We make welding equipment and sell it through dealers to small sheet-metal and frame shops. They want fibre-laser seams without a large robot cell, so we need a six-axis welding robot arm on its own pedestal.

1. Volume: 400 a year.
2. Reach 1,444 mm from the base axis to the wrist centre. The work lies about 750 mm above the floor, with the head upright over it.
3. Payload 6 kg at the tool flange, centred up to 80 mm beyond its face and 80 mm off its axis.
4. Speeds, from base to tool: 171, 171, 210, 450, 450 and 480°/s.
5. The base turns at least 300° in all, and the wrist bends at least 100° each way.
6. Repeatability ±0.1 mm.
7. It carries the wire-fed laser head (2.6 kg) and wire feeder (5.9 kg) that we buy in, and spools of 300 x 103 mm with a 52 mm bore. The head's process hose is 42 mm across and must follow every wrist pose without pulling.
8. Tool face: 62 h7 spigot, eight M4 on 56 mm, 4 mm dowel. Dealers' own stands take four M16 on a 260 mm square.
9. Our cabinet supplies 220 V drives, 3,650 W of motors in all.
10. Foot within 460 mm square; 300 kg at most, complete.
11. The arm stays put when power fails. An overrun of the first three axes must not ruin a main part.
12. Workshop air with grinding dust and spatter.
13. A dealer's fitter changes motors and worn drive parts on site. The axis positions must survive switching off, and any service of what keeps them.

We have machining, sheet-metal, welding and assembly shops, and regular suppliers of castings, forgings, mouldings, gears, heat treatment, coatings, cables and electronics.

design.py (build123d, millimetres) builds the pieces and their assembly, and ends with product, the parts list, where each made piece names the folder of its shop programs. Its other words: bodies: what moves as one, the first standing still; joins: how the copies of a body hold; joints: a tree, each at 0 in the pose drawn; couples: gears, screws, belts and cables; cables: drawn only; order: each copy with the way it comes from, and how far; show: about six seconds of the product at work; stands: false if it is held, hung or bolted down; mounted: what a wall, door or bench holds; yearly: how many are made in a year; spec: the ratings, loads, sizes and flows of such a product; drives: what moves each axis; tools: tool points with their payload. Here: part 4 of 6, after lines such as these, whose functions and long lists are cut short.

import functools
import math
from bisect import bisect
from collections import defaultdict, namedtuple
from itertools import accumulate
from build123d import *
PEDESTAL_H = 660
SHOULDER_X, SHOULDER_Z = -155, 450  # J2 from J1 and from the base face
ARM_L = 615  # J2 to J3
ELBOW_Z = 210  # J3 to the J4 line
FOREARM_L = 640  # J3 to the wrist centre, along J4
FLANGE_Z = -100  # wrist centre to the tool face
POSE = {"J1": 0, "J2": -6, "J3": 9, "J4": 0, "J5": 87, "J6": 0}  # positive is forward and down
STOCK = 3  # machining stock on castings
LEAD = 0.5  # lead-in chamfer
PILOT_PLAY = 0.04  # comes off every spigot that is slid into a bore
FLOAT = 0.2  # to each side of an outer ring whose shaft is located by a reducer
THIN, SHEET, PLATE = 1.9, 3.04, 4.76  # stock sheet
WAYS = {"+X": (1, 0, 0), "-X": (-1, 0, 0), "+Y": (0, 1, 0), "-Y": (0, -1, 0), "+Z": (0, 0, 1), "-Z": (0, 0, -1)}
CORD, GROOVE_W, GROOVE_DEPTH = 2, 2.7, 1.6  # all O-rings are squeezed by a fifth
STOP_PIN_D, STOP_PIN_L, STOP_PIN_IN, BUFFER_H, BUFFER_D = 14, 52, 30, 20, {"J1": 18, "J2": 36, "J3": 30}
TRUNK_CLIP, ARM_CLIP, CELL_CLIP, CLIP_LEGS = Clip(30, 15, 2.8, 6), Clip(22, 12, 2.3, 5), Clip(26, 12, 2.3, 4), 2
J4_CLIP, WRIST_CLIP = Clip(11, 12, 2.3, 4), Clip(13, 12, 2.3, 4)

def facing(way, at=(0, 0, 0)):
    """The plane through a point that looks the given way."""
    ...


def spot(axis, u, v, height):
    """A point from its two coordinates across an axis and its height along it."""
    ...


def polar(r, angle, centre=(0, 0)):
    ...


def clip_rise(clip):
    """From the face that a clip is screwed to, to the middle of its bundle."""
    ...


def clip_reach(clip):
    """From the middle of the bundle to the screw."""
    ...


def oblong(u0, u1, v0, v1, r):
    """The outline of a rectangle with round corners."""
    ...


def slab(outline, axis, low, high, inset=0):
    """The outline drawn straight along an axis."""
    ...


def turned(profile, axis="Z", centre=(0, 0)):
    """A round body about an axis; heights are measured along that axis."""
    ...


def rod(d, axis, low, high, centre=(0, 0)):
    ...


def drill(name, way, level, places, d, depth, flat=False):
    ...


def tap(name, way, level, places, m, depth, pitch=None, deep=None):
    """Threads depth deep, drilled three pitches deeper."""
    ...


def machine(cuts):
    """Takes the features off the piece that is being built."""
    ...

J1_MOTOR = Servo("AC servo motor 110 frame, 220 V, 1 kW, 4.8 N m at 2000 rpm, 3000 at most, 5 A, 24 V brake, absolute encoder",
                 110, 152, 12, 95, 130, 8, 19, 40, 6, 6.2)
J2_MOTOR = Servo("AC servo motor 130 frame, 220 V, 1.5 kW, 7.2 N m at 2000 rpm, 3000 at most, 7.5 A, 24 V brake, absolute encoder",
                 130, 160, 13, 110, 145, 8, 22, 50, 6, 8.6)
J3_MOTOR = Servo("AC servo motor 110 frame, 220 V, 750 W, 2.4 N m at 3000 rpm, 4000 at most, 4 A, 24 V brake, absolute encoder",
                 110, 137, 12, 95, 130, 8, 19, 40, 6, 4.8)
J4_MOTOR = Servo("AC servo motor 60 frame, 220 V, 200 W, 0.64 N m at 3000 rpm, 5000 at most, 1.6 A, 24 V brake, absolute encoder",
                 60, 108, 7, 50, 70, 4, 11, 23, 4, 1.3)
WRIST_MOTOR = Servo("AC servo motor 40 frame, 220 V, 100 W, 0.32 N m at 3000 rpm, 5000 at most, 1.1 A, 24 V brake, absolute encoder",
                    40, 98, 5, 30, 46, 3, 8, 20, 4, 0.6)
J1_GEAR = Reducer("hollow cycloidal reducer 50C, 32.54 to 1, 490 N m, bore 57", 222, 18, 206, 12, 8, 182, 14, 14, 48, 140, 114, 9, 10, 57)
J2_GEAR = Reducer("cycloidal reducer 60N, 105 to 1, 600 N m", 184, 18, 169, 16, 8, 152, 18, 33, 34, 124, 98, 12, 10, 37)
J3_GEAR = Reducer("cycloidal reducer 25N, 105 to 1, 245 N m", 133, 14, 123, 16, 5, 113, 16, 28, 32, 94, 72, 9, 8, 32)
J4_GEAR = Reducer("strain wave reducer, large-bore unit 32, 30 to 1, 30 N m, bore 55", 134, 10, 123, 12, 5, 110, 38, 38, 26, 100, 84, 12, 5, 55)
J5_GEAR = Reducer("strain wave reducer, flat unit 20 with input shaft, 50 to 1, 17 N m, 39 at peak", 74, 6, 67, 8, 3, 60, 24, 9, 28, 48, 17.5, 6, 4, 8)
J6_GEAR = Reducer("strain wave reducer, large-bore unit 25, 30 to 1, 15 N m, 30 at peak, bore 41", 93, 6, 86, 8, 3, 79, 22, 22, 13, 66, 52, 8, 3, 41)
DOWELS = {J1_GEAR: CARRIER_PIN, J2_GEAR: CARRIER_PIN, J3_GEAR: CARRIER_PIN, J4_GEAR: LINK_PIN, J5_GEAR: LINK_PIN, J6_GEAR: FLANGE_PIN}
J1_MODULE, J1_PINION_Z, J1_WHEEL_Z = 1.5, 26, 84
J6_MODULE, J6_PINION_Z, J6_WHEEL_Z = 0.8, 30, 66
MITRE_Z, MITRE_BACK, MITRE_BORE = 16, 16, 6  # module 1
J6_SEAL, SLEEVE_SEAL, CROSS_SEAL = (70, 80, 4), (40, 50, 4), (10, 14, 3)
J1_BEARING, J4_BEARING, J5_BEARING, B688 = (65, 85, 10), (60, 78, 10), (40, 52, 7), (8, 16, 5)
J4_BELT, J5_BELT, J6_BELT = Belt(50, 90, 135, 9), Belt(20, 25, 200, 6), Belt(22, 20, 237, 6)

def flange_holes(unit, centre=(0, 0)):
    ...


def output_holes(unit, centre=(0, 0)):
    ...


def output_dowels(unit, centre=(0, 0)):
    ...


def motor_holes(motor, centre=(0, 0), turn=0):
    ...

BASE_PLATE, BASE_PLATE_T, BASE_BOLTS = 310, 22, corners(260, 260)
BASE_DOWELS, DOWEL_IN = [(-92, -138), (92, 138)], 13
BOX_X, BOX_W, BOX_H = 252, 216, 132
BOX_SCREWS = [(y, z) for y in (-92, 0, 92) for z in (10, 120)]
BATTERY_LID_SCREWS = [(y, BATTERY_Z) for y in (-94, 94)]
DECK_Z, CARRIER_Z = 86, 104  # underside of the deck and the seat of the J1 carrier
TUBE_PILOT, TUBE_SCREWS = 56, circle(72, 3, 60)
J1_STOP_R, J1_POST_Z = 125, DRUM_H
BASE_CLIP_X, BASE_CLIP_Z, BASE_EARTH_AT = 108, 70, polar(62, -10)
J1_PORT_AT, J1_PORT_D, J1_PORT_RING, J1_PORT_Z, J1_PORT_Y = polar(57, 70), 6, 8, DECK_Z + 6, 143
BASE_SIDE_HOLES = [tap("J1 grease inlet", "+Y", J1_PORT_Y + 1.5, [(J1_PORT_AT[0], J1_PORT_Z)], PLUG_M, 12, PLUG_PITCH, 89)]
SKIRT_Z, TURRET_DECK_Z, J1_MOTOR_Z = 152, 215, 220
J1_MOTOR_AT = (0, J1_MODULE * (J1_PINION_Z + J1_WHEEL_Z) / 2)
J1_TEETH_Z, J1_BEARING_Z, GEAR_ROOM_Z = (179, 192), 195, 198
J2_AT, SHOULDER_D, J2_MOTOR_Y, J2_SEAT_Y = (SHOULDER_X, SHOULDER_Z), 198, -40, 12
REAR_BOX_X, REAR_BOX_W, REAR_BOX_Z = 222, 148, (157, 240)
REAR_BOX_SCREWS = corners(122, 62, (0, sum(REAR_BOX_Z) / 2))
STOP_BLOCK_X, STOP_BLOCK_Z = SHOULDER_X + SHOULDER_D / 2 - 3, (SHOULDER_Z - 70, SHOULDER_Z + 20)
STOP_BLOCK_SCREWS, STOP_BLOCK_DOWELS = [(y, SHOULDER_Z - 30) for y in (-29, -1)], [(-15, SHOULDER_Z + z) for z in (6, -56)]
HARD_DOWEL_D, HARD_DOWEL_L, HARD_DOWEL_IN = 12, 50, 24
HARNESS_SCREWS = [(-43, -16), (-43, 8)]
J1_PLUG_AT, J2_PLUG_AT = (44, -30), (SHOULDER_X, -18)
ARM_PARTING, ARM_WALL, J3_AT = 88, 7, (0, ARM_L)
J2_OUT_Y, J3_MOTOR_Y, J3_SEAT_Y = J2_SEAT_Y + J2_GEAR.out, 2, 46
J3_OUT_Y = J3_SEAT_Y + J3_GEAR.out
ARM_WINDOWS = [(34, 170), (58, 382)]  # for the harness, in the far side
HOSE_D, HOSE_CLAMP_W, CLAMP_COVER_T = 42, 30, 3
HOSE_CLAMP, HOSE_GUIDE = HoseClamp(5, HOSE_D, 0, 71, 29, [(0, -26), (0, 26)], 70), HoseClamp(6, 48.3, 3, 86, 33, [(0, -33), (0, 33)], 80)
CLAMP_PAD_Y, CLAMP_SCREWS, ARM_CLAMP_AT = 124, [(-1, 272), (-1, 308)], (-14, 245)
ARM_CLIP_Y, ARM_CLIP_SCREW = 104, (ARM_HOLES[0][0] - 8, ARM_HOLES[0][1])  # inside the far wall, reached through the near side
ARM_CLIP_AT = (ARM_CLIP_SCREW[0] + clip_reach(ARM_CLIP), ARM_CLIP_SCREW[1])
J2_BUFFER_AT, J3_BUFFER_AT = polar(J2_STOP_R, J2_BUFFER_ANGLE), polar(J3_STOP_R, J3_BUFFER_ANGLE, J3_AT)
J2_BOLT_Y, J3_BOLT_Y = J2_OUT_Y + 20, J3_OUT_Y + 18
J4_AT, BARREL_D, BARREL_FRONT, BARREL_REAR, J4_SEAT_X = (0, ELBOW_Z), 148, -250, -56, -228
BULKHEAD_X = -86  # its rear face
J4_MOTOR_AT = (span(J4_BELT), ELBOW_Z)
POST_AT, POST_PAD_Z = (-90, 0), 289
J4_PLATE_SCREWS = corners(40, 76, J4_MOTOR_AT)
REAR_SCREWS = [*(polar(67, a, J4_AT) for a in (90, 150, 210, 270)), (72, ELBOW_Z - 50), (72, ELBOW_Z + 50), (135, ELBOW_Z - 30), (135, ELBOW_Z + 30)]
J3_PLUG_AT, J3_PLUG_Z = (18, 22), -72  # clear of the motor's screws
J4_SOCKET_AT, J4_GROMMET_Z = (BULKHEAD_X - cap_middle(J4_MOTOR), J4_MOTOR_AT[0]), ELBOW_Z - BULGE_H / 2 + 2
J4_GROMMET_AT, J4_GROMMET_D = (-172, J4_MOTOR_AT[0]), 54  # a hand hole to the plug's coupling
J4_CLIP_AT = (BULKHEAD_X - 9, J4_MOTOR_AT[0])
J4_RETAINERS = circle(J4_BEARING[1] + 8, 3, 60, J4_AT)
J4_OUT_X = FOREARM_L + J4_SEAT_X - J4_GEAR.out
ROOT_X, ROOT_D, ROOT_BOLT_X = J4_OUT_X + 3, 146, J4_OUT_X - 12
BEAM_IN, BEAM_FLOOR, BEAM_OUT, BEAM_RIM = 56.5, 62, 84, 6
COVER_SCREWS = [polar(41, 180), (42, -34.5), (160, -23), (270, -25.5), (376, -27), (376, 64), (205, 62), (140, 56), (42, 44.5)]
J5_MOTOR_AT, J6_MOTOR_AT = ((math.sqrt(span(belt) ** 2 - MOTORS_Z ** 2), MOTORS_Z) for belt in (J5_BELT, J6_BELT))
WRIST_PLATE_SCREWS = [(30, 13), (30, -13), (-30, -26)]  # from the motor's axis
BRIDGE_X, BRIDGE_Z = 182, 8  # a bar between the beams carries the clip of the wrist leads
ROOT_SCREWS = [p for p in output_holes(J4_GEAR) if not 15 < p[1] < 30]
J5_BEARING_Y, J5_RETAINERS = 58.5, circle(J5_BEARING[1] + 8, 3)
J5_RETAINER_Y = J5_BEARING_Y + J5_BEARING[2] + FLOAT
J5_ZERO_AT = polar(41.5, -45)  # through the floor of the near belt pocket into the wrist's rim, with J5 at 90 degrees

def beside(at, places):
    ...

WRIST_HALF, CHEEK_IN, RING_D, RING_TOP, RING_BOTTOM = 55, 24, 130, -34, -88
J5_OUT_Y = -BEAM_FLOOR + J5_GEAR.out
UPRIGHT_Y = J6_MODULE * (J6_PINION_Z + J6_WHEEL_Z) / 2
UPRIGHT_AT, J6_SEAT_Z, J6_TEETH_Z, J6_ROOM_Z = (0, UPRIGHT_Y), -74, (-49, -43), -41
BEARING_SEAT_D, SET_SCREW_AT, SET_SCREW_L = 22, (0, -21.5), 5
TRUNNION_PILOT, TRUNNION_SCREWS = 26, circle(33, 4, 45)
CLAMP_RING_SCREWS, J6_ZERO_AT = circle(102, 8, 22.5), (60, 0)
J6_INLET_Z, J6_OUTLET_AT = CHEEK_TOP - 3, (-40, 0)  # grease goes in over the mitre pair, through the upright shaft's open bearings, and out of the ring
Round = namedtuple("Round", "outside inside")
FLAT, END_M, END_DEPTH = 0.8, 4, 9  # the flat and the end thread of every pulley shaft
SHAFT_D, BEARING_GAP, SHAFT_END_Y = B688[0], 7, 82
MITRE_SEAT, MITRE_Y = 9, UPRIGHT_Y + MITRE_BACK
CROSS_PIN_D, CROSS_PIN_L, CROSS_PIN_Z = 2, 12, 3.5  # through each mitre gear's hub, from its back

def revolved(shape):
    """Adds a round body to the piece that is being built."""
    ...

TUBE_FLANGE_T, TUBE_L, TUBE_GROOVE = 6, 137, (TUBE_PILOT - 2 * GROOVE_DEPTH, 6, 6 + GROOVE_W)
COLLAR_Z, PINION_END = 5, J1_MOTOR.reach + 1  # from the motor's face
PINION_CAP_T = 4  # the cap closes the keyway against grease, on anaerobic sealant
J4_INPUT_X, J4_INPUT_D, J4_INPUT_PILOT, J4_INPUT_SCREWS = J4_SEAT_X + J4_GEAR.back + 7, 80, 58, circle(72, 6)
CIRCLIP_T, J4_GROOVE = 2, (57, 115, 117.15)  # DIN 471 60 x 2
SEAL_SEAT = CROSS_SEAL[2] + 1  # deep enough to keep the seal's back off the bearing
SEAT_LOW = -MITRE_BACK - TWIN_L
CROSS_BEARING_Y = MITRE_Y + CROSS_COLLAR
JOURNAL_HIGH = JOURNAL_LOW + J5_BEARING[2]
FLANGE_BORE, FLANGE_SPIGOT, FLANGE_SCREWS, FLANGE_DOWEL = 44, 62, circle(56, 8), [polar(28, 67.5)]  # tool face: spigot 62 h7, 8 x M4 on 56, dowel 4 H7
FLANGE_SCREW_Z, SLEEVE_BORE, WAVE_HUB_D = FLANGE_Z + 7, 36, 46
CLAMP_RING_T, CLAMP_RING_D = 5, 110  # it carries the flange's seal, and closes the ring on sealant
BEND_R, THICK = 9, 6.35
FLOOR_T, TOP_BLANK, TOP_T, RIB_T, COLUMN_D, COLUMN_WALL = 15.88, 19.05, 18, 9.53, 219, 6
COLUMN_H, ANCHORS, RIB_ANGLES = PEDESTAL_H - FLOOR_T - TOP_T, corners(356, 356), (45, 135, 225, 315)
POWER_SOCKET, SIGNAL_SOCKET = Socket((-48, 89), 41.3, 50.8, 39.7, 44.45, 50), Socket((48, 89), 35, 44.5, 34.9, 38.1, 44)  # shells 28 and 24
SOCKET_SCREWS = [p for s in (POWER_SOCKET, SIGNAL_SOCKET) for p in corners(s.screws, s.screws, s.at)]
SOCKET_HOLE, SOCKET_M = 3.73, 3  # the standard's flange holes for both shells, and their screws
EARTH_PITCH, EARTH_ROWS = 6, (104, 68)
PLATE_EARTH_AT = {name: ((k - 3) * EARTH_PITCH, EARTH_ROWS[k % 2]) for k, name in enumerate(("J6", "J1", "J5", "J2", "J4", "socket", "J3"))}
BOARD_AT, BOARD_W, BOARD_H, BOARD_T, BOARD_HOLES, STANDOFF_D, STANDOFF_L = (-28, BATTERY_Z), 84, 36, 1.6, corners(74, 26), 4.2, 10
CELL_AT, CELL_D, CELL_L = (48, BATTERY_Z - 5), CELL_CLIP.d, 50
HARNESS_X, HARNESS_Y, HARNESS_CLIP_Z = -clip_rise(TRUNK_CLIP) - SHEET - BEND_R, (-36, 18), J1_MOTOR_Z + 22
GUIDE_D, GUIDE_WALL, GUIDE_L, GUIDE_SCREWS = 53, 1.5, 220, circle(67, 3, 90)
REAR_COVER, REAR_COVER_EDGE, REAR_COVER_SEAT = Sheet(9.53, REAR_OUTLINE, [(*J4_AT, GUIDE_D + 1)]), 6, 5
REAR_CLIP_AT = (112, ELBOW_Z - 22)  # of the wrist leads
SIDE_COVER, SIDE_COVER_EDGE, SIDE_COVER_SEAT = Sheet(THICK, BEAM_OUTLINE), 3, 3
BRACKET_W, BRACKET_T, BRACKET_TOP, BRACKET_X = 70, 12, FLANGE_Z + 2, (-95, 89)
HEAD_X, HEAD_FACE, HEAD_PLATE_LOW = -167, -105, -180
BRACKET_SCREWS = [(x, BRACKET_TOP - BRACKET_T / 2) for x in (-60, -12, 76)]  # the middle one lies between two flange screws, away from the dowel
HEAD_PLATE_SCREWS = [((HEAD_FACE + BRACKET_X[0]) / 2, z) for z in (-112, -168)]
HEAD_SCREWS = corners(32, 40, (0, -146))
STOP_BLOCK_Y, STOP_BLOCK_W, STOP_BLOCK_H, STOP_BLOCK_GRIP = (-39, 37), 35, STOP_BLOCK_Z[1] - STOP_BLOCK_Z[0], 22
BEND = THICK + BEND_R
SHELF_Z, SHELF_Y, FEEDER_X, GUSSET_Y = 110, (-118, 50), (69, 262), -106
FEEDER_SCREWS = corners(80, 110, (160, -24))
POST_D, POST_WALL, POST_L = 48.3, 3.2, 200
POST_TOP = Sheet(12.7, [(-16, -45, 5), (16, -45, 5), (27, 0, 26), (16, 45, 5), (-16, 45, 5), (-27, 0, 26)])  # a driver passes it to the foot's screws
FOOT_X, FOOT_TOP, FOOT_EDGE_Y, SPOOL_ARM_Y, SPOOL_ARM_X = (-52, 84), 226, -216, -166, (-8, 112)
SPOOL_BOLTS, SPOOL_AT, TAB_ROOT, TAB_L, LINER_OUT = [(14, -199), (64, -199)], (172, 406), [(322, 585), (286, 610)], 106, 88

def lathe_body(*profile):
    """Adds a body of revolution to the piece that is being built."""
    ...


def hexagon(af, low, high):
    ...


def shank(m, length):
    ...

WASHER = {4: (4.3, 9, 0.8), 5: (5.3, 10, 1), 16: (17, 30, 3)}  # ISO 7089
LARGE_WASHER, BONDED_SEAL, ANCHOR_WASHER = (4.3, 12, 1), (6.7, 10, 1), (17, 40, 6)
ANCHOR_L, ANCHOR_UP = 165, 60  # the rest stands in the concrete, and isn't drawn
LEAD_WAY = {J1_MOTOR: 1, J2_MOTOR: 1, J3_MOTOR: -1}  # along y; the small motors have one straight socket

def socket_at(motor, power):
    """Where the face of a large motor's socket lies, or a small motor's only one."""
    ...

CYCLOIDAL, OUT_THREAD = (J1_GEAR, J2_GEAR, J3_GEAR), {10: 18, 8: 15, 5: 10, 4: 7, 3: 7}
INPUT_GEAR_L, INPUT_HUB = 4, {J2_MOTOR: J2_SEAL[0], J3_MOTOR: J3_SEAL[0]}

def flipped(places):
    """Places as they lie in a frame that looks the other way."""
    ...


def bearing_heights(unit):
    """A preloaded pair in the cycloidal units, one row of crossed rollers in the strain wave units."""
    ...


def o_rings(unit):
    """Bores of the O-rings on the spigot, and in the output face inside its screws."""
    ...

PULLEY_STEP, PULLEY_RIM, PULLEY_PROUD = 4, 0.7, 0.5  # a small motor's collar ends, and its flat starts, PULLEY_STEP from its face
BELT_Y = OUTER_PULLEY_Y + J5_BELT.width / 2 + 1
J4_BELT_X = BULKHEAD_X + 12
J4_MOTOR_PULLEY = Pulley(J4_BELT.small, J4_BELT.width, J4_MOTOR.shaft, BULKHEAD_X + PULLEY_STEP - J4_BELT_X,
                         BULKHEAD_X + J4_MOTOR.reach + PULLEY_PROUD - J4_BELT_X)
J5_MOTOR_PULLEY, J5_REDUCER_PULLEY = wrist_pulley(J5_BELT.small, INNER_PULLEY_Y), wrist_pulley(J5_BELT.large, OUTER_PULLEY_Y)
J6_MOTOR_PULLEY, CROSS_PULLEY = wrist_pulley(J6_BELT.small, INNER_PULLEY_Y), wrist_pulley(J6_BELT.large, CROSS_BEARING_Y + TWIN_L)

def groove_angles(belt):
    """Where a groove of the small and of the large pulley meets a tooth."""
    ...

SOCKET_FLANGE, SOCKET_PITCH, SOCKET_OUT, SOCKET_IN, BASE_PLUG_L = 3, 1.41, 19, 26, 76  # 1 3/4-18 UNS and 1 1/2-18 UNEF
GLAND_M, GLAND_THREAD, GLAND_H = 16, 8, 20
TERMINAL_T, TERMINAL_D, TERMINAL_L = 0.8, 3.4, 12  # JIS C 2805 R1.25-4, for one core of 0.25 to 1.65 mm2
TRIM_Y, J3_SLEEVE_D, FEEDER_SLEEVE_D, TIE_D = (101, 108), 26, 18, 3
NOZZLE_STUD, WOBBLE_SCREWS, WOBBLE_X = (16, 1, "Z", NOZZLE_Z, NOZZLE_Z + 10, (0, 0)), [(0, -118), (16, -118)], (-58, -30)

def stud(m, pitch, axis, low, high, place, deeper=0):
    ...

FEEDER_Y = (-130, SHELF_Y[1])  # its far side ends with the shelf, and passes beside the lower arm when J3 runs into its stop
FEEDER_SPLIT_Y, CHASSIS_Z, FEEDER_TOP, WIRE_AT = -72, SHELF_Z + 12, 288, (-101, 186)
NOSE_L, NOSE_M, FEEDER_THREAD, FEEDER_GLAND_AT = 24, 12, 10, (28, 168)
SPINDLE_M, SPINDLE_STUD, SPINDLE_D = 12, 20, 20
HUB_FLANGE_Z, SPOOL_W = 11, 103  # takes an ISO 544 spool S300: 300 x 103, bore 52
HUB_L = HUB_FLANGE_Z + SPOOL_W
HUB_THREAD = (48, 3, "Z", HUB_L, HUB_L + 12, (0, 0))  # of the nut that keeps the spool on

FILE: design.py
def make_feeder_case():
    """The tall box round the feed rolls, with its door, and the low one round the motor."""
    with BuildPart() as box:
        add(slab(oblong(FEEDER_X[0], 215, FEEDER_SPLIT_Y - 10, FEEDER_Y[1], 3), "Z", CHASSIS_Z, 200))
        fillet(box.faces().sort_by(Axis.Z)[-1].edges(), 2.5)
        add(slab(oblong(*FEEDER_X, FEEDER_Y[0], FEEDER_SPLIT_Y, 3), "Z", CHASSIS_Z, FEEDER_TOP))
        fillet(box.faces().sort_by(Axis.Z)[-1].edges(), 2.5)
        add(slab(oblong(162, 186, 148, 190, 2), "Y", FEEDER_Y[0] - 1, FEEDER_Y[0] + 3), mode=Mode.SUBTRACT)
        machine([tap("screws", "-Z", CHASSIS_Z, FEEDER_SCREWS, 6, FEEDER_THREAD),
                 drill("gland", "-X", FEEDER_X[0], [FEEDER_GLAND_AT], GLAND_M, FEEDER_THREAD, flat=True),
                 *(drill("wire guide", way, x, [WIRE_AT], NOSE_M, FEEDER_THREAD, flat=True) for way, x in zip(("-X", "+X"), FEEDER_X))])
    return box.part


def make_feeder_latch():
    with BuildPart() as latch:
        add(slab(oblong(162, 186, 148, 190, 2), "Y", FEEDER_Y[0] - 1, FEEDER_Y[0] + 3))
        add(slab(oblong(166, 182, 153, 175, 2), "Y", FEEDER_Y[0] - 2, FEEDER_Y[0] + 1.5), mode=Mode.SUBTRACT)
    return latch.part


def make_feeder_nose():
    with BuildPart() as nose:
        lathe_body(*shank(NOSE_M, FEEDER_THREAD - 1), (38, 0), (38, 8, -1), (22, 8), (20, NOSE_L, 2), (0, NOSE_L))
    return nose.part


def make_spindle():
    with BuildPart() as spindle:
        lathe_body(*shank(SPINDLE_M, SPINDLE_STUD), (60, 0), (60, 4), (SPINDLE_D, 4), (SPINDLE_D, HUB_L - 8), (36, HUB_L - 8), (36, HUB_L - 2), (0, HUB_L - 2))
    return spindle.part


def make_spool_hub():
    with BuildPart() as hub:
        lathe_body((SPINDLE_D + 0.1, 4), (110, 4, 2), (110, HUB_FLANGE_Z, 2), (51, HUB_FLANGE_Z, 1), (51, HUB_L),
                   (0, HUB_L), (0, HUB_L - 1), (38, HUB_L - 1), (38, HUB_L - 8), (SPINDLE_D + 0.1, HUB_L - 8))
        add(stud(*HUB_THREAD))
        add(turned([(0, 10), (10, 10), (9, 58, 2), (0, 58)], "Z", polar(45, 50)))  # drives the spool
    return hub.part


def make_spool_nut():
    with BuildPart() as nut:
        revolved(Round([(78, HUB_L, 2), (78, HUB_L + 16, 4)], []))
        add(stud(*HUB_THREAD, 1), mode=Mode.SUBTRACT)
    return nut.part


def make_liner_fitting():
    with BuildPart() as fitting:
        lathe_body((6, -12), (10, -12, -LEAD), (10, 0), (13, 0), (12, 30, -1), (6, 30))
        add(hexagon(15, 0, 6).cut(rod(12, "Z", 0, 6)))
    return fitting.part


# ---------------------------------------------------------------- the links' places
BASE = Pos(0, 0, PEDESTAL_H)
TURRET = BASE * Rot(0, 0, POSE["J1"])
ARM = TURRET * Pos(SHOULDER_X, 0, SHOULDER_Z) * Rot(0, -POSE["J2"], 0)
ELBOW = ARM * Pos(0, 0, ARM_L) * Rot(0, -POSE["J3"], 0)
FOREARM = ELBOW * Pos(-FOREARM_L, 0, ELBOW_Z)
WRIST = FOREARM * Rot(0, 90 - POSE["J5"], 0)


# ---------------------------------------------------------------- copies, bodies and steps of assembly
PLACES, BODIES, JOINS = defaultdict(list), defaultdict(list, frame=[]), []
FLOOR, HEAD_FRAME = Location(), WRIST * Pos(HEAD_X, 0, 0)


def at(frame, way, level, place=(0, 0), turn=0):
    """The place of a piece whose own z looks the given way."""
    return frame * facing(way, spot(way, *place, level)).location * Rot(0, 0, turn)


def back(way):
    return ("-" if way[0] == "+" else "+") + way[1]


def point(frame, p=(0, 0, 0)):
    return [round(v, 3) for v in (frame * Pos(*p)).position]


def heading(frame, way):
    return [round(v, 6) for v in (frame * Pos(*WAYS[way])).position - frame.position]


def fit(body, piece, *places):
    """Adds copies of a piece to a body, and gives their names."""
    names = [f"{piece}-{len(PLACES[piece]) + k}" for k in range(1, len(places) + 1)]
    PLACES[piece] += places
    BODIES[body] += names
    return names


def join(kind, copies, *others):
    JOINS.extend([a, b, kind] for a in copies for some in others for b in some)
    return copies


def first(copies):
    return [{"put": copies}]


def put(copies, frame, way, travel):
    return [{"put": copies, "from": heading(frame, way), "travel": travel}]


def stretched(copies):
    """Rings that are opened to go over their seat."""
    return [{"put": copies, "in_place": "opened"}]


def looped(copies):
    """An endless belt, laid round two loose pulleys."""
    return [{"put": copies, "in_place": "wound"}]


def steered(copies, frame, *moves):
    """A piece that goes in by several moves, given from its place outward."""
    return [{"put": copies, "path": [[round(v, 3) for v in (frame * Pos(*move)).position - frame.position] for move in moves]}]


def group(name, steps, frame, way, travel):
    return [{"group": name, "steps": steps}, *put(["@" + name], frame, way, travel)]


def screws(body, frame, way, level, places, m, length, kind="Screw", washer=None, past=4):
    """Screws whose heads look the given way and bear at level, or on a washer there. All screws and nuts are set with thread locker.
    Cap screws are class 12.9; in aluminium they get 1.2, 2.7, 5.5 and 9.5 N m for M3 to M6, as class 8.8 does."""
    steps, rise = [], 0
    if washer:
        steps, rise = put(fit(body, washer[0], *(at(frame, way, level, p) for p in places)), frame, way, 10), washer[1][2]
    return steps + put(fit(body, f"{kind} M{m}x{length}", *(at(frame, way, level, p) * Pos(0, 0, rise) for p in places)), frame, way, length + past)


def washer(m):
    return f"Washer M{m}", WASHER[m]


LARGE, SEALING = ("Large washer", LARGE_WASHER), ("Bonded seal", BONDED_SEAL)


def grease_plugs(body, frame, way, level, places):
    return put(fit(body, "Grease plug", *(at(frame, way, level, p) for p in places)), frame, way, 12)


def pressed(body, piece, into, place, frame, way, travel=20):
    return put(join("press", fit(body, piece, place), into), frame, way, travel)


def stop(joint, body, casting, place):
    """A pin with its buffer, standing on the casting's face at place."""
    steps = pressed(body, "Stop pin", casting, place * Pos(0, 0, -STOP_PIN_IN), place, "+Z", 35)
    return steps + pressed(body, joint + " buffer", steps[0]["put"], place, place, "+Z", 25)


def clip_screw(body, clip, place, length, kind="Screw"):
    return screws(body, place, "+Z", CLIP_LEGS, [(clip_reach(clip), 0)], clip.screw, length, kind)


def earth(body, *places):
    """Ring terminals on one face, each under a screw of its own, on bare metal."""
    stack = (("Earth terminal", 0), ("Washer M4", TERMINAL_T), ("Button screw M4x6", TERMINAL_T + WASHER[4][2]))
    return [step for piece, z in stack for step in put(fit(body, piece, *(place * Pos(0, 0, z) for place in places)), places[0], "+Z", 10)]


def mitre(body, shaft, place):
    """A mitre gear, slid onto its shaft and pinned through the hub."""
    gear = fit(body, "Mitre gear", place)
    return put(gear, place, "+Z", 20) + pressed(body, "Cross pin", gear + shaft, at(place, "+X", 0, (0, CROSS_PIN_Z)), place, "+X")


def bearing(name, outer_body, housing, inner_body, shaft, place):
    """Both rings of a bearing. A ring is pressed to the housing or shaft that is given; one without is slid on, and clamped or shut in."""
    steps = join("press", fit(outer_body, name + " outer ring", place), housing)
    return steps + join("press", fit(inner_body, name + " inner ring", place), shaft)


def servo(name, body, rotor_body, place, rotor_place):
    return [*(fit(body, f"{name} motor {part}", place)[0] for part in ("stator", "brake", "encoder")), *fit(rotor_body, f"{name} motor rotor", rotor_place)]


def socket_place(motor, place, power):
    x, y, z = socket_at(motor, power)
    return at(place, "+Y" if y > 0 else "-Y", y, (x, z)) if y else at(place, "+X", x, (y, z))


def hybrid_plug(body, place):
    return put(fit(body, "Hybrid plug", place), place, "+Z", 70)


def motor_fixing(body, motor, place, length):
    """The screws of a motor, and the plugs of a large one."""
    steps = screws(body, place, "-Z", -motor.flange, motor_holes(motor), motor.screw, length)
    for piece, power in (("Power plug", True), ("Encoder plug", False)) * (motor in LEAD_WAY):
        steps += put(fit(body, piece, socket_place(motor, place, power)), socket_place(motor, place, power), "+Z", 15)
    return steps


def reducer(name, unit, case_body, output_body, place, output_place):
    case, output = ("reducer case", "reducer carrier") if unit in CYCLOIDAL else ("circular spline", "flexspline")
    steps = fit(case_body, f"{name} {case}", place)
    steps += fit(output_body, f"{name} {output}", output_place)
    return steps + fit(case_body, f"{name} main bearing", *(place * Pos(0, 0, z) for z in bearing_heights(unit)))


def dowels(unit, body, into, place):
    """The pins that clock a link on a reducer's output, pressed into the carrier or into the bare link, which lies on the anvil.
    The press tool holds each with its lands along the circle."""
    pin = DOWELS[unit]
    way, up = ("-Z", -1) if pin.in_link else ("+Z", 1)
    places = [at(place, way, unit.out - up * pin.sunk, (u, v), up * math.degrees(math.atan2(v, u))) for u, v in flipped(output_dowels(unit))]
    return put(join("press", fit(body, f"Diamond pin {pin.d}x{pin.length}", *places), into), place, way, 20)


def cycloidal(name, unit, case_body, output_body, place, output_place, screw_l):
    """Bolts a cycloidal reducer to its seat, with both O-rings and the dowel of its carrier."""
    parts = reducer(name, unit, case_body, output_body, place, output_place)
    spigot_ring, face_ring = (f"O-ring {d}x{CORD}" for d in o_rings(unit))
    steps = first(parts) + stretched(fit(case_body, spigot_ring, place * Pos(0, 0, -unit.pilot / 2)))
    steps += put(fit(output_body, face_ring, place * Pos(0, 0, unit.out - CORD / 2)), place, "+Z", 10)
    steps += dowels(unit, output_body, parts[1:2], output_place)
    steps = group(name + " reducer", steps, place, "+Z", 80)
    return steps + screws(case_body, place, "+Z", unit.thick, flange_holes(unit), unit.screw, screw_l)


def coaxial_motor(name, body, housing, motor, place, screw_l):
    """A motor on the axis of its reducer, with its seal and input gear."""
    rotor, end = name + " rotor", motor.reach + INPUT_GEAR_L
    steps = first(servo(name, body, rotor, place, place))
    steps += put(fit(rotor, name + " input gear", place), place, "+Z", 60)
    steps += screws(rotor, place, "+Z", end, [(0, 0)], motor.end, 16, washer=SEALING)
    seal = pressed(body, name + " seal", housing, place * Pos(0, 0, 4), place, "-Z")
    return seal + group(name + " motor", steps, place, "-Z", 80) + motor_fixing(body, motor, place, screw_l)


def belt_run(way, small, large):
    """The direction from the small to the large pulley, as a turn about the way."""
    return math.degrees(math.atan2(large[1] - small[1], large[0] - small[0])) * (-1 if way in ("+Y", "-X", "-Z") else 1)


def pulley_screw(body, place, pulley):
    return screws(body, place, "+Z", pulley.high, [(0, 0)], END_M, 8, "Button screw", LARGE)


def belt_motor(name, body, joint, motor, place, rotor_place, plate, plate_place, screw_l):
    """A motor on its slotted plate."""
    steps = first(fit(body, plate, plate_place))
    steps += put(servo(name, body, joint + " rotor", place, rotor_place), place, "-Z", 40)
    steps += motor_fixing(body, motor, place, screw_l)
    return group(joint + " motor", steps, place, "+Z", motor.length + 30)


def belt_drive(body, joint, place, rotor_place, pulley, driven):
    """The belt is laid round both pulleys in the hand, and the three slide onto their shafts together, so it passes no flange.
    The motor is then drawn back in its slots to tension it, and its plate's screws are tightened."""
    rotor, pulley_place = joint + " rotor", rotor_place * Pos(0, 0, PULLEY_STEP - pulley.low)
    steps = first(fit(rotor, joint + " motor pulley", pulley_place) + driven) + looped(fit(body, joint + " belt", place))
    return group(joint + " belt drive", steps, place, "+Z", 35) + pulley_screw(rotor, pulley_place, pulley)


def hose_clamp(body, name, clamp, place):
    """Both halves round the hose, under their cover plate; place is the middle of the hose, which runs along its x."""
    steps = put(fit(body, name + " half", place * Rot(180, 0, 0)), place, "+Z", 20)
    steps += put(fit(body, name + " half", place), place, "+Z", 20)
    steps += put(fit(body, name + " cover", place * Pos(0, 0, clamp.half)), place, "+Z", 20)
    return steps + screws(body, place, "+Z", clamp.half + CLAMP_COVER_T, clamp.screws, 6, clamp.screw_l)


# ---------------------------------------------------------------- the robot, from the floor out
J1_MOTOR_PLACE = at(TURRET, "-Z", J1_MOTOR_Z, J1_MOTOR_AT)
J2_MOTOR_PLACE = at(TURRET, "+Y", J2_MOTOR_Y, J2_AT)
J3_MOTOR_PLACE = at(ELBOW, "+Y", J3_MOTOR_Y, turn=135)
J4_MOTOR_PLACE = at(ELBOW, "+X", BULKHEAD_X, J4_MOTOR_AT, -90)
J5_MOTOR_PLACE, J6_MOTOR_PLACE = at(FOREARM, "-Y", -BEAM_FLOOR, J5_MOTOR_AT, -90), at(FOREARM, "+Y", BEAM_FLOOR, J6_MOTOR_AT, 90)  # their sockets look down
J4_PLUG, J5_PLUG, J6_PLUG = (socket_place(motor, place, False) * Rot(0, 0, turn)
                             for motor, place, turn in ((J4_MOTOR, J4_MOTOR_PLACE, 90), (WRIST_MOTOR, J5_MOTOR_PLACE, 180), (WRIST_MOTOR, J6_MOTOR_PLACE, 0)))
J4_RUN, J5_RUN, J6_RUN = belt_run("+X", J4_MOTOR_AT, J4_AT), belt_run("-Y", J5_MOTOR_AT, (0, 0)), belt_run("+Y", J6_MOTOR_AT, (0, 0))
CROSS_TURN = -180 / MITRE_Z  # a gap of the cross shaft's mitre gear meets a tooth of the upright one
J5_TURN = J5_RUN + groove_angles(J5_BELT)[1]  # of the reducer's input shaft
J4_PHASE, CROSS_PHASE = J4_RUN + groove_angles(J4_BELT)[1], J6_RUN + groove_angles(J6_BELT)[1] - CROSS_TURN - 90 + POSE["J5"]
BASE_EARTH = at(BASE, "-Z", DECK_Z - 2, BASE_EARTH_AT)
PLATE_EARTH = {name: at(BASE, "-X", BOX_X, p, 90 if p[1] == EARTH_ROWS[0] else -90) for name, p in PLATE_EARTH_AT.items()}
GUIDE_END_X = BARREL_REAR + REAR_COVER.t + SHEET + 4
POST_TOP_Z = POST_PAD_Z + PLATE + POST_L
POST_GUIDE = at(ELBOW, "+Z", POST_TOP_Z + POST_TOP.t + HOSE_GUIDE.half, POST_AT)
ARM_CLAMP = at(ARM, "+Y", CLAMP_PAD_Y + THICK + HOSE_CLAMP.half, ARM_CLAMP_AT, -90)
SPOOL_PLACE = at(TURRET, "-Y", SPOOL_ARM_Y - THICK, SPOOL_AT)
TAB_ANGLE = math.degrees(math.atan2(TAB_ROOT[1][1] - TAB_ROOT[0][1], TAB_ROOT[1][0] - TAB_ROOT[0][0])) - 90
LINER_PLACE = at(at(TURRET, "-Y", SPOOL_ARM_Y - BEND - LINER_OUT, [(a + b) / 2 for a, b in zip(*TAB_ROOT)], TAB_ANGLE), "+X", BEND)


def pedestal():
    """Welded with 6 mm MAG fillets, milled flat on top, painted, and set on four anchors."""
    floor, column = fit("frame", "Floor plate", FLOOR), fit("frame", "Column", Pos(0, 0, FLOOR_T))
    ribs = fit("frame", "Rib", *(at(Rot(0, 0, a) * Pos(0, 0, FLOOR_T), "-Y", RIB_T / 2) for a in RIB_ANGLES))
    top = fit("frame", "Top plate", Pos(0, 0, PEDESTAL_H - TOP_T))
    join("weld", column, floor, top)
    join("weld", ribs, floor, column, top)
    steps = first(floor) + put(column, FLOOR, "+Z", 30) + put(ribs, FLOOR, "+Z", 30) + put(top, FLOOR, "+Z", 30)
    steps += put(fit("frame", "Anchor rod", *(at(FLOOR, "+Z", ANCHOR_UP, p) for p in ANCHORS)), FLOOR, "+Z", ANCHOR_L + 10)
    steps += put(fit("frame", "Anchor washer", *(at(FLOOR, "+Z", FLOOR_T, p) for p in ANCHORS)), FLOOR, "+Z", 50)
    steps += put(fit("frame", "Nut M16", *(at(FLOOR, "+Z", FLOOR_T + ANCHOR_WASHER[2], p) for p in ANCHORS)), FLOOR, "+Z", 50)
    return steps + put(join("press", fit("frame", "Dowel 12x30", *(at(BASE, "+Z", -DOWEL_IN, p) for p in BASE_DOWELS)), top), BASE, "+Z", 25)

def waist():
    """Turret, J1 reducer and base are joined upside down on the bench; the J1 motor follows on the pedestal."""
    turret, base, seat = fit("turret", "Turret", TURRET), fit("frame", "Base", BASE), at(TURRET, "-Z", SKIRT_Z)
    steps = first(turret)
    steps += pressed("turret", "Tube seal", turret, at(TURRET, "-Z", J1_MOTOR_Z), TURRET, "+Z")
    steps += pressed("turret", "J1 seal", turret, J1_MOTOR_PLACE * Pos(0, 0, 4), TURRET, "+Z")
    gear = fit("J1 centre gear", "J1 centre gear", seat * Rot(0, 0, 180 / J1_WHEEL_Z))
    rings = bearing("J1 bearing", "turret", [], "J1 centre gear", gear, at(TURRET, "+Z", J1_BEARING_Z))
    steps += group("centre gear", first(gear) + put(rings, TURRET, "+Z", 15), TURRET, "-Z", 70)  # the gear stands on the anvil, and the ram bears on the inner ring
    steps += cycloidal("J1", J1_GEAR, "turret", "frame", seat, at(BASE, "-Z", SKIRT_Z), 30)
    casting = first(base) + stop("J1", "frame", base, at(BASE, "+Z", J1_POST_Z, (-J1_STOP_R, 0)))
    casting += put(fit("frame", f"O-ring {J1_PORT_RING}x{CORD}", at(BASE, "+Z", CARRIER_Z - CORD / 2, J1_PORT_AT)), BASE, "+Z", 10)
    steps += group("base", casting + grease_plugs("frame", BASE, "+Y", J1_PORT_Y, BASE_SIDE_HOLES[0].places), BASE, "-Z", 80)
    steps += screws("frame", BASE, "-Z", DECK_Z - 2, output_holes(J1_GEAR), 10, 35)
    tube, clip = at(BASE, "+Z", DECK_Z - 2), at(BASE, "-Z", BASE_CLIP_Z, (BASE_CLIP_X, 0), 90)
    sleeve = first(fit("frame", "Cable tube", tube)) + stretched(fit("frame", f"O-ring {TUBE_PILOT - 2 * CORD}x{CORD}",
                                                                     tube * Pos(0, 0, TUBE_GROOVE[1] + GROOVE_W / 2)))
    steps += group("cable tube", sleeve, BASE, "-Z", 230)
    steps += screws("frame", BASE, "-Z", DECK_Z - 2 - TUBE_FLANGE_T, TUBE_SCREWS, 5, 16)
    steps += earth("frame", BASE_EARTH) + put(fit("frame", "Trunk clip", clip), clip, "+Z", 80) + clip_screw("frame", TRUNK_CLIP, clip, 12)
    steps = group("waist", steps, BASE, "+Z", 40) + screws("frame", BASE, "+Z", BASE_PLATE_T - 2, BASE_BOLTS, 16, 40, washer=washer(16))
    rotor = J1_MOTOR_PLACE * Rot(0, 0, 90)
    motor = first(servo("J1", "turret", "J1 rotor", J1_MOTOR_PLACE, rotor)) + put(fit("J1 rotor", "J1 pinion", rotor), rotor, "+Z", 50)
    motor += put(fit("J1 rotor", "Pinion cap", rotor * Pos(0, 0, PINION_END)), rotor, "+Z", 10)
    motor += screws("J1 rotor", rotor, "+Z", PINION_END + PINION_CAP_T, [(0, 0)], J1_MOTOR.end, 16, washer=SEALING)
    steps += group("J1 motor", motor, TURRET, "+Z", 60)
    steps += motor_fixing("turret", J1_MOTOR, J1_MOTOR_PLACE, 20)
    steps += grease_plugs("turret", TURRET, "+Z", J1_MOTOR_Z, [J1_PLUG_AT])
    steps += put(fit("turret", "Harness bracket", at(TURRET, "+Z", J1_MOTOR_Z)), TURRET, "+Z",
                 20) + screws("turret", TURRET, "+Z", J1_MOTOR_Z + SHEET, HARNESS_SCREWS, 5, 10)
    clip = at(TURRET, "+X", -clip_rise(TRUNK_CLIP), (0, HARNESS_CLIP_Z), 180)
    steps += put(fit("turret", "Trunk clip", clip), TURRET, "+Z", 30) + clip_screw("turret", TRUNK_CLIP, clip, 12)
    steps += put(fit("turret", "Nut M6", at(clip, "-Z", -SHEET, (clip_reach(TRUNK_CLIP), 0))), clip, "-Z", 10)
    steps += put(fit("turret", "Rear lid", at(TURRET, "+X", REAR_BOX_X)), TURRET, "+X", 15)
    return steps + screws("turret", TURRET, "+X", REAR_BOX_X + THIN, REAR_BOX_SCREWS, 4, 8, "Button screw")


def connectors():
    """The rear plate of the base with both sockets, and its lid with the battery and its board."""
    inside, outside = BOX_X + PLATE, BOX_X + 2 * PLATE  # of the lid
    sockets = (("Base", POWER_SOCKET), ("Signal", SIGNAL_SOCKET))
    steps = first(fit("frame", "Connector plate", at(BASE, "+X", BOX_X))) + earth("frame", *PLATE_EARTH.values())
    steps += put([fit("frame", name + " socket", at(BASE, "+X", inside, s.at))[0] for name, s in sockets], BASE, "+X", 35)
    steps += screws("frame", BASE, "+X", inside + SOCKET_FLANGE, SOCKET_SCREWS, SOCKET_M, 8)
    steps = group("connector plate", steps, BASE, "+X", 45) + screws("frame", BASE, "+X", inside, BOX_SCREWS, 5, 12, "Button screw")
    plate = fit("frame", "Battery lid", at(BASE, "+X", inside))
    posts, clip = beside(BOARD_AT, BOARD_HOLES), at(BASE, "-X", inside, CELL_AT, -90)
    lid = first(plate) + put(join("press", fit("frame", "Standoff", *(at(BASE, "-X", outside, p) for p in posts)), plate), BASE, "+X", 15)
    lid += put(fit("frame", "Battery board", at(BASE, "-X", outside - STANDOFF_L, BOARD_AT)), BASE, "-X", 15)
    lid += screws("frame", BASE, "-X", outside - STANDOFF_L - BOARD_T, posts, 3, 6, "Button screw")
    cell = fit("frame", "Battery", at(clip, "+Y", 0, (0, clip_rise(CELL_CLIP))))
    lid += group("battery", first(cell) + put(join("clamp", fit("frame", "Battery clip", clip), cell), BASE, "+Y", 40), BASE, "-X", 20)
    lid += clip_screw("frame", CELL_CLIP, clip, 6, "Button screw")
    steps += group("battery lid", lid, BASE, "+X", 45) + screws("frame", BASE, "+X", outside, BATTERY_LID_SCREWS, 5, 16, "Button screw")
    return steps + put([fit("frame", name + " plug", at(BASE, "+X", inside + SOCKET_OUT, s.at))[0] for name, s in sockets], BASE, "+X", 20)


def shoulder():
    steps = cycloidal("J2", J2_GEAR, "turret", "lower arm", at(TURRET, "+Y", J2_SEAT_Y, J2_AT), at(ARM, "+Y", J2_SEAT_Y), 30)
    steps += coaxial_motor("J2", "turret", ["Turret-1"], J2_MOTOR, J2_MOTOR_PLACE, 25)
    pins = fit("turret", "Hardened dowel", *(at(TURRET, "+X", STOP_BLOCK_X - HARD_DOWEL_IN, p) for p in STOP_BLOCK_DOWELS))
    steps += put(join("press", pins, ["Turret-1"]), TURRET, "+X", 30) + put(fit("turret", "Stop block", TURRET), TURRET, "+X", 30)
    steps += screws("turret", TURRET, "+X", STOP_BLOCK_X + STOP_BLOCK_GRIP, STOP_BLOCK_SCREWS, 8, 35, past=15)
    steps += grease_plugs("turret", TURRET, "+Z", SHOULDER_Z + SHOULDER_D / 2 - 1, [J2_PLUG_AT])
    casting, clip = fit("lower arm", "Lower arm", ARM), at(ARM, "-Y", ARM_CLIP_Y, ARM_CLIP_AT, 180)
    arm = first(casting) + stop("J2", "lower arm", casting, at(ARM, "-Y", J2_OUT_Y - 5, J2_BUFFER_AT))
    arm += stop("J3", "lower arm", casting, at(ARM, "-Y", J3_OUT_Y - 5, J3_BUFFER_AT))
    arm += steered(fit("lower arm", "Arm clip", clip), ARM, (0, -4, 0), (-5, 0, 0), (0, -70, 0)) + clip_screw("lower arm", ARM_CLIP, clip, 10)
    for y, (x, z) in zip(TRIM_Y, ARM_WINDOWS):
        arm += pressed("lower arm", "Window trim", casting, ARM * Pos(x, y, z), ARM, "+Y", 30)
    steps += group("lower arm", arm, ARM, "+Y", 40)
    steps += screws("lower arm", ARM, "+Y", J2_BOLT_Y, output_holes(J2_GEAR), 10, 35)
    return steps + grease_plugs("lower arm", ARM, "+Y", J2_BOLT_Y, [(0, 0)])


def elbow():
    """Built on the bench with the J3 and J4 drives, then bolted to the lower arm."""
    housing, seat = fit("elbow", "Elbow housing", ELBOW), at(ELBOW, "-X", J4_SEAT_X, J4_AT)
    steps = first(housing) + cycloidal("J3", J3_GEAR, "elbow", "lower arm", at(ELBOW, "+Y", J3_SEAT_Y), at(ARM, "+Y", J3_SEAT_Y, J3_AT), 25)
    steps += coaxial_motor("J3", "elbow", housing, J3_MOTOR, J3_MOTOR_PLACE, 25)
    steps += grease_plugs("elbow", ELBOW, "-Z", J3_PLUG_Z, [J3_PLUG_AT])
    shaft = fit("J4 shaft", "J4 shaft", at(ELBOW, "+X", J4_INPUT_X, J4_AT))
    parts = reducer("J4", J4_GEAR, "elbow", "forearm", seat, seat)
    unit = first(parts + fit("J4 shaft", "J4 wave generator", seat))
    unit += put(shaft, ELBOW, "+X", 15)
    unit += screws("J4 shaft", ELBOW, "+X", J4_INPUT_X + 4, beside(J4_AT, J4_INPUT_SCREWS), 3, 8)
    steps += group("J4 reducer", unit, ELBOW, "-X", 190) + screws("elbow", seat, "+Z", J4_GEAR.thick, flange_holes(J4_GEAR), 5, 20)
    steps += put(bearing("J4 bearing", "elbow", [], "J4 shaft", shaft, at(ELBOW, "-X", BULKHEAD_X - FLOAT, J4_AT)), ELBOW, "+X", 45)
    steps += screws("elbow", ELBOW, "+X", BULKHEAD_X, J4_RETAINERS, 4, 8, "Button screw", LARGE)
    rotor = J4_MOTOR_PLACE * Rot(0, 0, J4_RUN + groove_angles(J4_BELT)[0] + 90)
    steps += belt_motor("J4", "elbow", "J4", J4_MOTOR, J4_MOTOR_PLACE, rotor, "J4 motor plate", at(ELBOW, "+X", BULKHEAD_X, J4_MOTOR_AT), 12)
    steps += screws("elbow", ELBOW, "+X", BULKHEAD_X + PLATE, J4_PLATE_SCREWS, 5, 16, washer=washer(5))
    driven = join("glue", fit("J4 shaft", "J4 shaft pulley", at(ELBOW, "+X", J4_BELT_X, J4_AT)), shaft)  # retaining compound
    steps += belt_drive("elbow", "J4", at(ELBOW, "+X", J4_BELT_X, J4_MOTOR_AT, J4_RUN), rotor, J4_MOTOR_PULLEY, driven)
    steps += put(fit("J4 shaft", "Circlip", at(ELBOW, "+X", J4_INPUT_X + J4_GROOVE[1], J4_AT, 180)), ELBOW, "+X", 15)
    steps += hybrid_plug("elbow", J4_PLUG)
    steps += pressed("elbow", "Plug grommet", housing, at(ELBOW, "-Z", J4_GROMMET_Z, J4_GROMMET_AT), ELBOW, "-Z")
    clip = at(ELBOW, "-Z", J4_GROMMET_Z, J4_CLIP_AT, 90)
    steps += put(fit("elbow", "J4 lead clip", clip), clip, "+Z", 20) + clip_screw("elbow", J4_CLIP, clip, 10)
    outside = BARREL_REAR + REAR_COVER.t
    steps += put(fit("elbow", "Rear cover", at(ELBOW, "+X", BARREL_REAR)), ELBOW, "+X", 15)
    steps += screws("elbow", ELBOW, "+X", BARREL_REAR + REAR_COVER_SEAT, REAR_SCREWS, 4, 12)
    tube = fit("elbow", "Guide tube", at(ELBOW, "-X", GUIDE_END_X, J4_AT))
    steps += group("guide tube", first(tube) + put(join("weld", fit("elbow", "Guide flange", at(ELBOW, "+X", outside, J4_AT)), tube), ELBOW, "+X", 15),
                   ELBOW, "+X", GUIDE_L + 10)  # TIG
    steps += screws("elbow", ELBOW, "+X", outside + SHEET, beside(J4_AT, GUIDE_SCREWS), 4, 10, "Button screw")
    steps += pressed("elbow", "Cable guard", tube, at(ELBOW, "+X", GUIDE_END_X, J4_AT), ELBOW, "+X")
    clip = at(ELBOW, "+X", outside, REAR_CLIP_AT, 180)
    steps += put(fit("elbow", "Wrist lead clip", clip), clip, "+Z", 20) + clip_screw("elbow", WRIST_CLIP, clip, 10)
    steps = group("elbow", steps, ARM, "-Y", 40)
    steps += screws("lower arm", ARM, "+Y", J3_BOLT_Y, output_holes(J3_GEAR, J3_AT), 8, 30)
    return steps + grease_plugs("lower arm", ARM, "+Y", J3_BOLT_Y, [J3_AT])


def twin_bearings(body, housing, shaft_body, place, tight_on=(), sealed=False):
    """Two small bearings with their spacer; place is the first one's. Each is pressed in by its outer ring.
    Where the shaft leaves the grease, a lip seal on the spacer looks toward the first, and the second is a sealed one."""
    second = B688[2] + BEARING_GAP
    lower = bearing("Bearing 688", body, housing, shaft_body, tight_on, place)
    upper = bearing("Sealed bearing 688" if sealed else "Bearing 688", body, housing, shaft_body, tight_on, place * Pos(0, 0, second))
    spacer = fit(shaft_body, "Seal sleeve" if sealed else "Short spacer", place * Pos(0, 0, B688[2]))
    steps = first(housing)
    steps += put(lower, place, "-Z", 15)
    if sealed:
        steps += pressed(body, "Cross shaft seal", housing, at(place, "-Z", second - SEAL_SEAT + CROSS_SEAL[2]), place, "+Z")
    steps += put(spacer, place, "+Z", 20)
    return steps + put(upper, place, "+Z", 15)


def flange_drive(body):
    """All of J6 that goes into the wrist from below: the upright shaft in its seat, the strain wave unit with its ring gear, and the flange."""
    upright, seat = at(WRIST, "+Z", 0, UPRIGHT_AT), at(WRIST, "-Z", J6_SEAT_Z)
    shaft = fit("J6 upright shaft", "Pinion shaft", upright)
    spindle = twin_bearings("wrist", fit("wrist", "Bearing seat", upright), "J6 upright shaft", upright * Pos(0, 0, SEAT_LOW), shaft)
    spindle += put(shaft, WRIST, "-Z", 35)  # the upper inner ring lies on the press's anvil, so no force goes through the balls
    spindle += mitre("J6 upright shaft", shaft, upright * Pos(0, 0, -MITRE_BACK))
    steps = group("upright shaft", spindle, WRIST, "-Z", 95)
    tip_y = UPRIGHT_Y + (BEARING_SEAT_D - PILOT_PLAY / 2) / 2
    steps += put(fit("wrist", f"Set screw M4x{SET_SCREW_L}", at(WRIST, "+Y", tip_y + SET_SCREW_L, SET_SCREW_AT)), WRIST, "+Y", 20)
    steps += pressed("wrist", "Sleeve seal", body, at(WRIST, "-Z", J6_ROOM_Z + SLEEVE_SEAL[2]), WRIST, "-Z", 60)
    parts, wave = reducer("J6", J6_GEAR, "wrist", "flange", seat, seat), fit("J6 input", "J6 wave generator", seat)
    unit = first(parts + wave)
    unit += pressed("J6 input", "Ring gear", wave, WRIST * Rot(0, 0, 180 / J6_WHEEL_Z), WRIST, "+Z")
    steps += group("J6 reducer", unit, WRIST, "-Z", 55) + screws("wrist", seat, "+Z", J6_GEAR.thick, flange_holes(J6_GEAR), 3, 16)
    flange = fit("flange", "Tool flange", WRIST)
    steps += group("tool flange", first(flange) + dowels(J6_GEAR, "flange", flange, seat), WRIST, "-Z", 65)
    steps += screws("flange", WRIST, "-Z", FLANGE_SCREW_Z, output_holes(J6_GEAR), 3, 12)
    ring = fit("wrist", "Clamp ring", WRIST)
    steps += group("clamp ring", first(ring) + pressed("wrist", "J6 seal", ring, at(WRIST, "+Z", RING_BOTTOM - CLAMP_RING_T), WRIST, "-Z"), WRIST, "-Z", 20)
    steps += screws("wrist", WRIST, "-Z", RING_BOTTOM - CLAMP_RING_T, CLAMP_RING_SCREWS, 4, 12, "Button screw")  # low heads: the head's webs turn under them
    return steps + grease_plugs("wrist", WRIST, "+Z", J6_INLET_Z, [UPRIGHT_AT]) + grease_plugs("wrist", WRIST, "+Z", RING_TOP, [J6_OUTLET_AT])


def wrist():
    """The wrist body hangs in the fork on the J5 reducer and the trunnion."""
    steps = put(fit("forearm", "Guide bush", at(FOREARM, "-X", J4_OUT_X)), FOREARM, "-X", 15)
    casting = fit("forearm", "Forearm", FOREARM)
    steps += group("forearm", first(casting) + dowels(J4_GEAR, "forearm", casting, at(ELBOW, "-X", J4_SEAT_X, J4_AT)), FOREARM, "-X", 20)
    steps += screws("forearm", FOREARM, "-X", ROOT_BOLT_X, ROOT_SCREWS, 5, 20)  # driven from between the beams, with a bit 300 long
    body = fit("wrist", "Wrist body", WRIST)
    seat, output = at(FOREARM, "+Y", -BEAM_FLOOR), at(WRIST, "+Y", -BEAM_FLOOR)
    steps += group("wrist body", first(body) + dowels(J5_GEAR, "wrist", body, output), WRIST, "-Z", 110)
    parts = reducer("J5", J5_GEAR, "forearm", "wrist", seat, output)
    unit = first(parts + fit("J5 input", "J5 wave generator", seat * Rot(0, 0, -J5_TURN)))
    steps += group("J5 reducer", unit, FOREARM, "-Y", 65) + screws("forearm", FOREARM, "-Y", -BEAM_FLOOR - J5_GEAR.thick, flange_holes(J5_GEAR), 3, 12)
    steps += screws("wrist", WRIST, "+Y", J5_OUT_Y + 7, output_holes(J5_GEAR), 4, 12)
    steps += pressed("wrist", "Cheek cap", body, at(WRIST, "+Y", CHEEK_IN + 1), WRIST, "-Y", 12) + flange_drive(body)
    trunnion = fit("wrist", "Trunnion", at(WRIST, "+Y", WRIST_HALF))
    cross = fit("J6 cross shaft", "Cross shaft", at(WRIST, "+Y", MITRE_Y, turn=CROSS_TURN))
    unit = twin_bearings("wrist", trunnion, "J6 cross shaft", at(WRIST, "+Y", CROSS_BEARING_Y), sealed=True)  # the pulley's screw clamps both inner rings to the collar
    unit += group("cross shaft", first(cross) + mitre("J6 cross shaft", cross, at(WRIST, "-Y", MITRE_Y, turn=-CROSS_TURN)), WRIST, "-Y", 45)
    steps += group("trunnion", unit, WRIST, "+Y", 50) + screws("wrist", WRIST, "+Y", WRIST_HALF + JOURNAL_HIGH, TRUNNION_SCREWS, 3, 20)
    steps += put(bearing("J5 bearing", "forearm", [], "wrist", trunnion, at(FOREARM, "+Y", J5_BEARING_Y)), FOREARM, "+Y", 35)
    return steps + screws("forearm", FOREARM, "+Y", J5_RETAINER_Y, J5_RETAINERS, 4, 8, "Button screw", LARGE)


DRIVEN = {"J5": ("J5 input", "J5 reducer pulley", J5_REDUCER_PULLEY, at(FOREARM, "-Y", -BELT_Y, turn=J5_TURN)),
          "J6": ("J6 cross shaft", "Cross shaft pulley", CROSS_PULLEY, at(WRIST, "+Y", BELT_Y, turn=CROSS_TURN))}


def wrist_drives():
    """Both wrist motors with their belts, plugs and clip, and the covers."""
    steps = []
    for joint, side, way, place, centre, pulley, belt, run in (("J5", -1, "-Y", J5_MOTOR_PLACE, J5_MOTOR_AT, J5_MOTOR_PULLEY, J5_BELT, J5_RUN),
                                                               ("J6", 1, "+Y", J6_MOTOR_PLACE, J6_MOTOR_AT, J6_MOTOR_PULLEY, J6_BELT, J6_RUN)):
        plate, rotor = at(FOREARM, "-Y", side * BEAM_FLOOR + SHEET * (side > 0), centre), place * Rot(0, 0, run + groove_angles(belt)[0] - side * 90)
        steps += belt_motor("Wrist", "forearm", joint, WRIST_MOTOR, place, rotor, "Wrist motor plate", plate, 8)
        steps += screws("forearm", FOREARM, way, side * (BEAM_FLOOR + SHEET), beside(centre, WRIST_PLATE_SCREWS), 4, 12, washer=washer(4))
        shaft_body, piece, driven, driven_place = DRIVEN[joint]
        steps += belt_drive("forearm", joint, at(FOREARM, way, side * BELT_Y, centre, run), rotor, pulley, fit(shaft_body, piece, driven_place))
        steps += pulley_screw(shaft_body, driven_place, driven)
    clip = at(FOREARM, "-Z", BRIDGE_Z, (BRIDGE_X, 0), 90)
    steps += hybrid_plug("forearm", J5_PLUG) + hybrid_plug("forearm", J6_PLUG)
    steps += pressed("forearm", "Zero plug", ["Forearm-1"], at(FOREARM, "-Y", -BEAM_FLOOR - STOCK, J5_ZERO_AT), FOREARM, "-Y")
    steps += put(fit("forearm", "Wrist lead clip", clip), clip, "+Z", 50) + clip_screw("forearm", WRIST_CLIP, clip, 10)
    for piece, side, way in (("Near cover", -1, "-Y"), ("Far cover", 1, "+Y")):
        steps += put(fit("forearm", piece, at(FOREARM, way, side * BEAM_OUT)), FOREARM, way, 15)
        steps += screws("forearm", FOREARM, way, side * (BEAM_OUT + SIDE_COVER_SEAT), COVER_SCREWS, 3, 10)
    return steps


HEAD_PARTS = ("Head body", "Window drawer", "Nozzle tube", "Nozzle", "Wire guide", "Wobble motor", "Hose end", "Gooseneck lamp")


def tool():
    plate = fit("flange", "Flange plate", WRIST)
    steps = group("flange plate", first(plate) + pressed("flange", "Dowel 4x12", plate, at(WRIST, "+Z", FLANGE_Z - 5.5, *FLANGE_DOWEL), WRIST, "+Z"),
                  WRIST, "-Z", 20)
    steps += screws("flange", WRIST, "-Z", BRACKET_TOP - BRACKET_T, FLANGE_SCREWS, 4, 16)
    head = first([fit("flange", part, HEAD_FRAME)[0] for part in HEAD_PARTS])
    head += screws("flange", HEAD_FRAME, "-X", WOBBLE_X[0], WOBBLE_SCREWS, 4, 35)
    head += put(fit("flange", "Head plate", WRIST), WRIST, "+X", 15) + screws("flange", WRIST, "+X", BRACKET_X[0], HEAD_SCREWS, 5, 16)
    for side, way in ((-1, "-Y"), (1, "+Y")):
        steps += put(fit("flange", "Head web", at(WRIST, "-Y", side * BRACKET_W / 2 + THICK * (side > 0))), WRIST, way, 15)
        steps += screws("flange", WRIST, way, side * (BRACKET_W / 2 + THICK), BRACKET_SCREWS, 4, 12, "Button screw")
    steps += group("head", head, WRIST, "-X", 30)
    return steps + [step for side, way in ((-1, "-Y"), (1, "+Y"))
                    for step in screws("flange", WRIST, way, side * (BRACKET_W / 2 + THICK), HEAD_PLATE_SCREWS, 4, 12, "Button screw")]
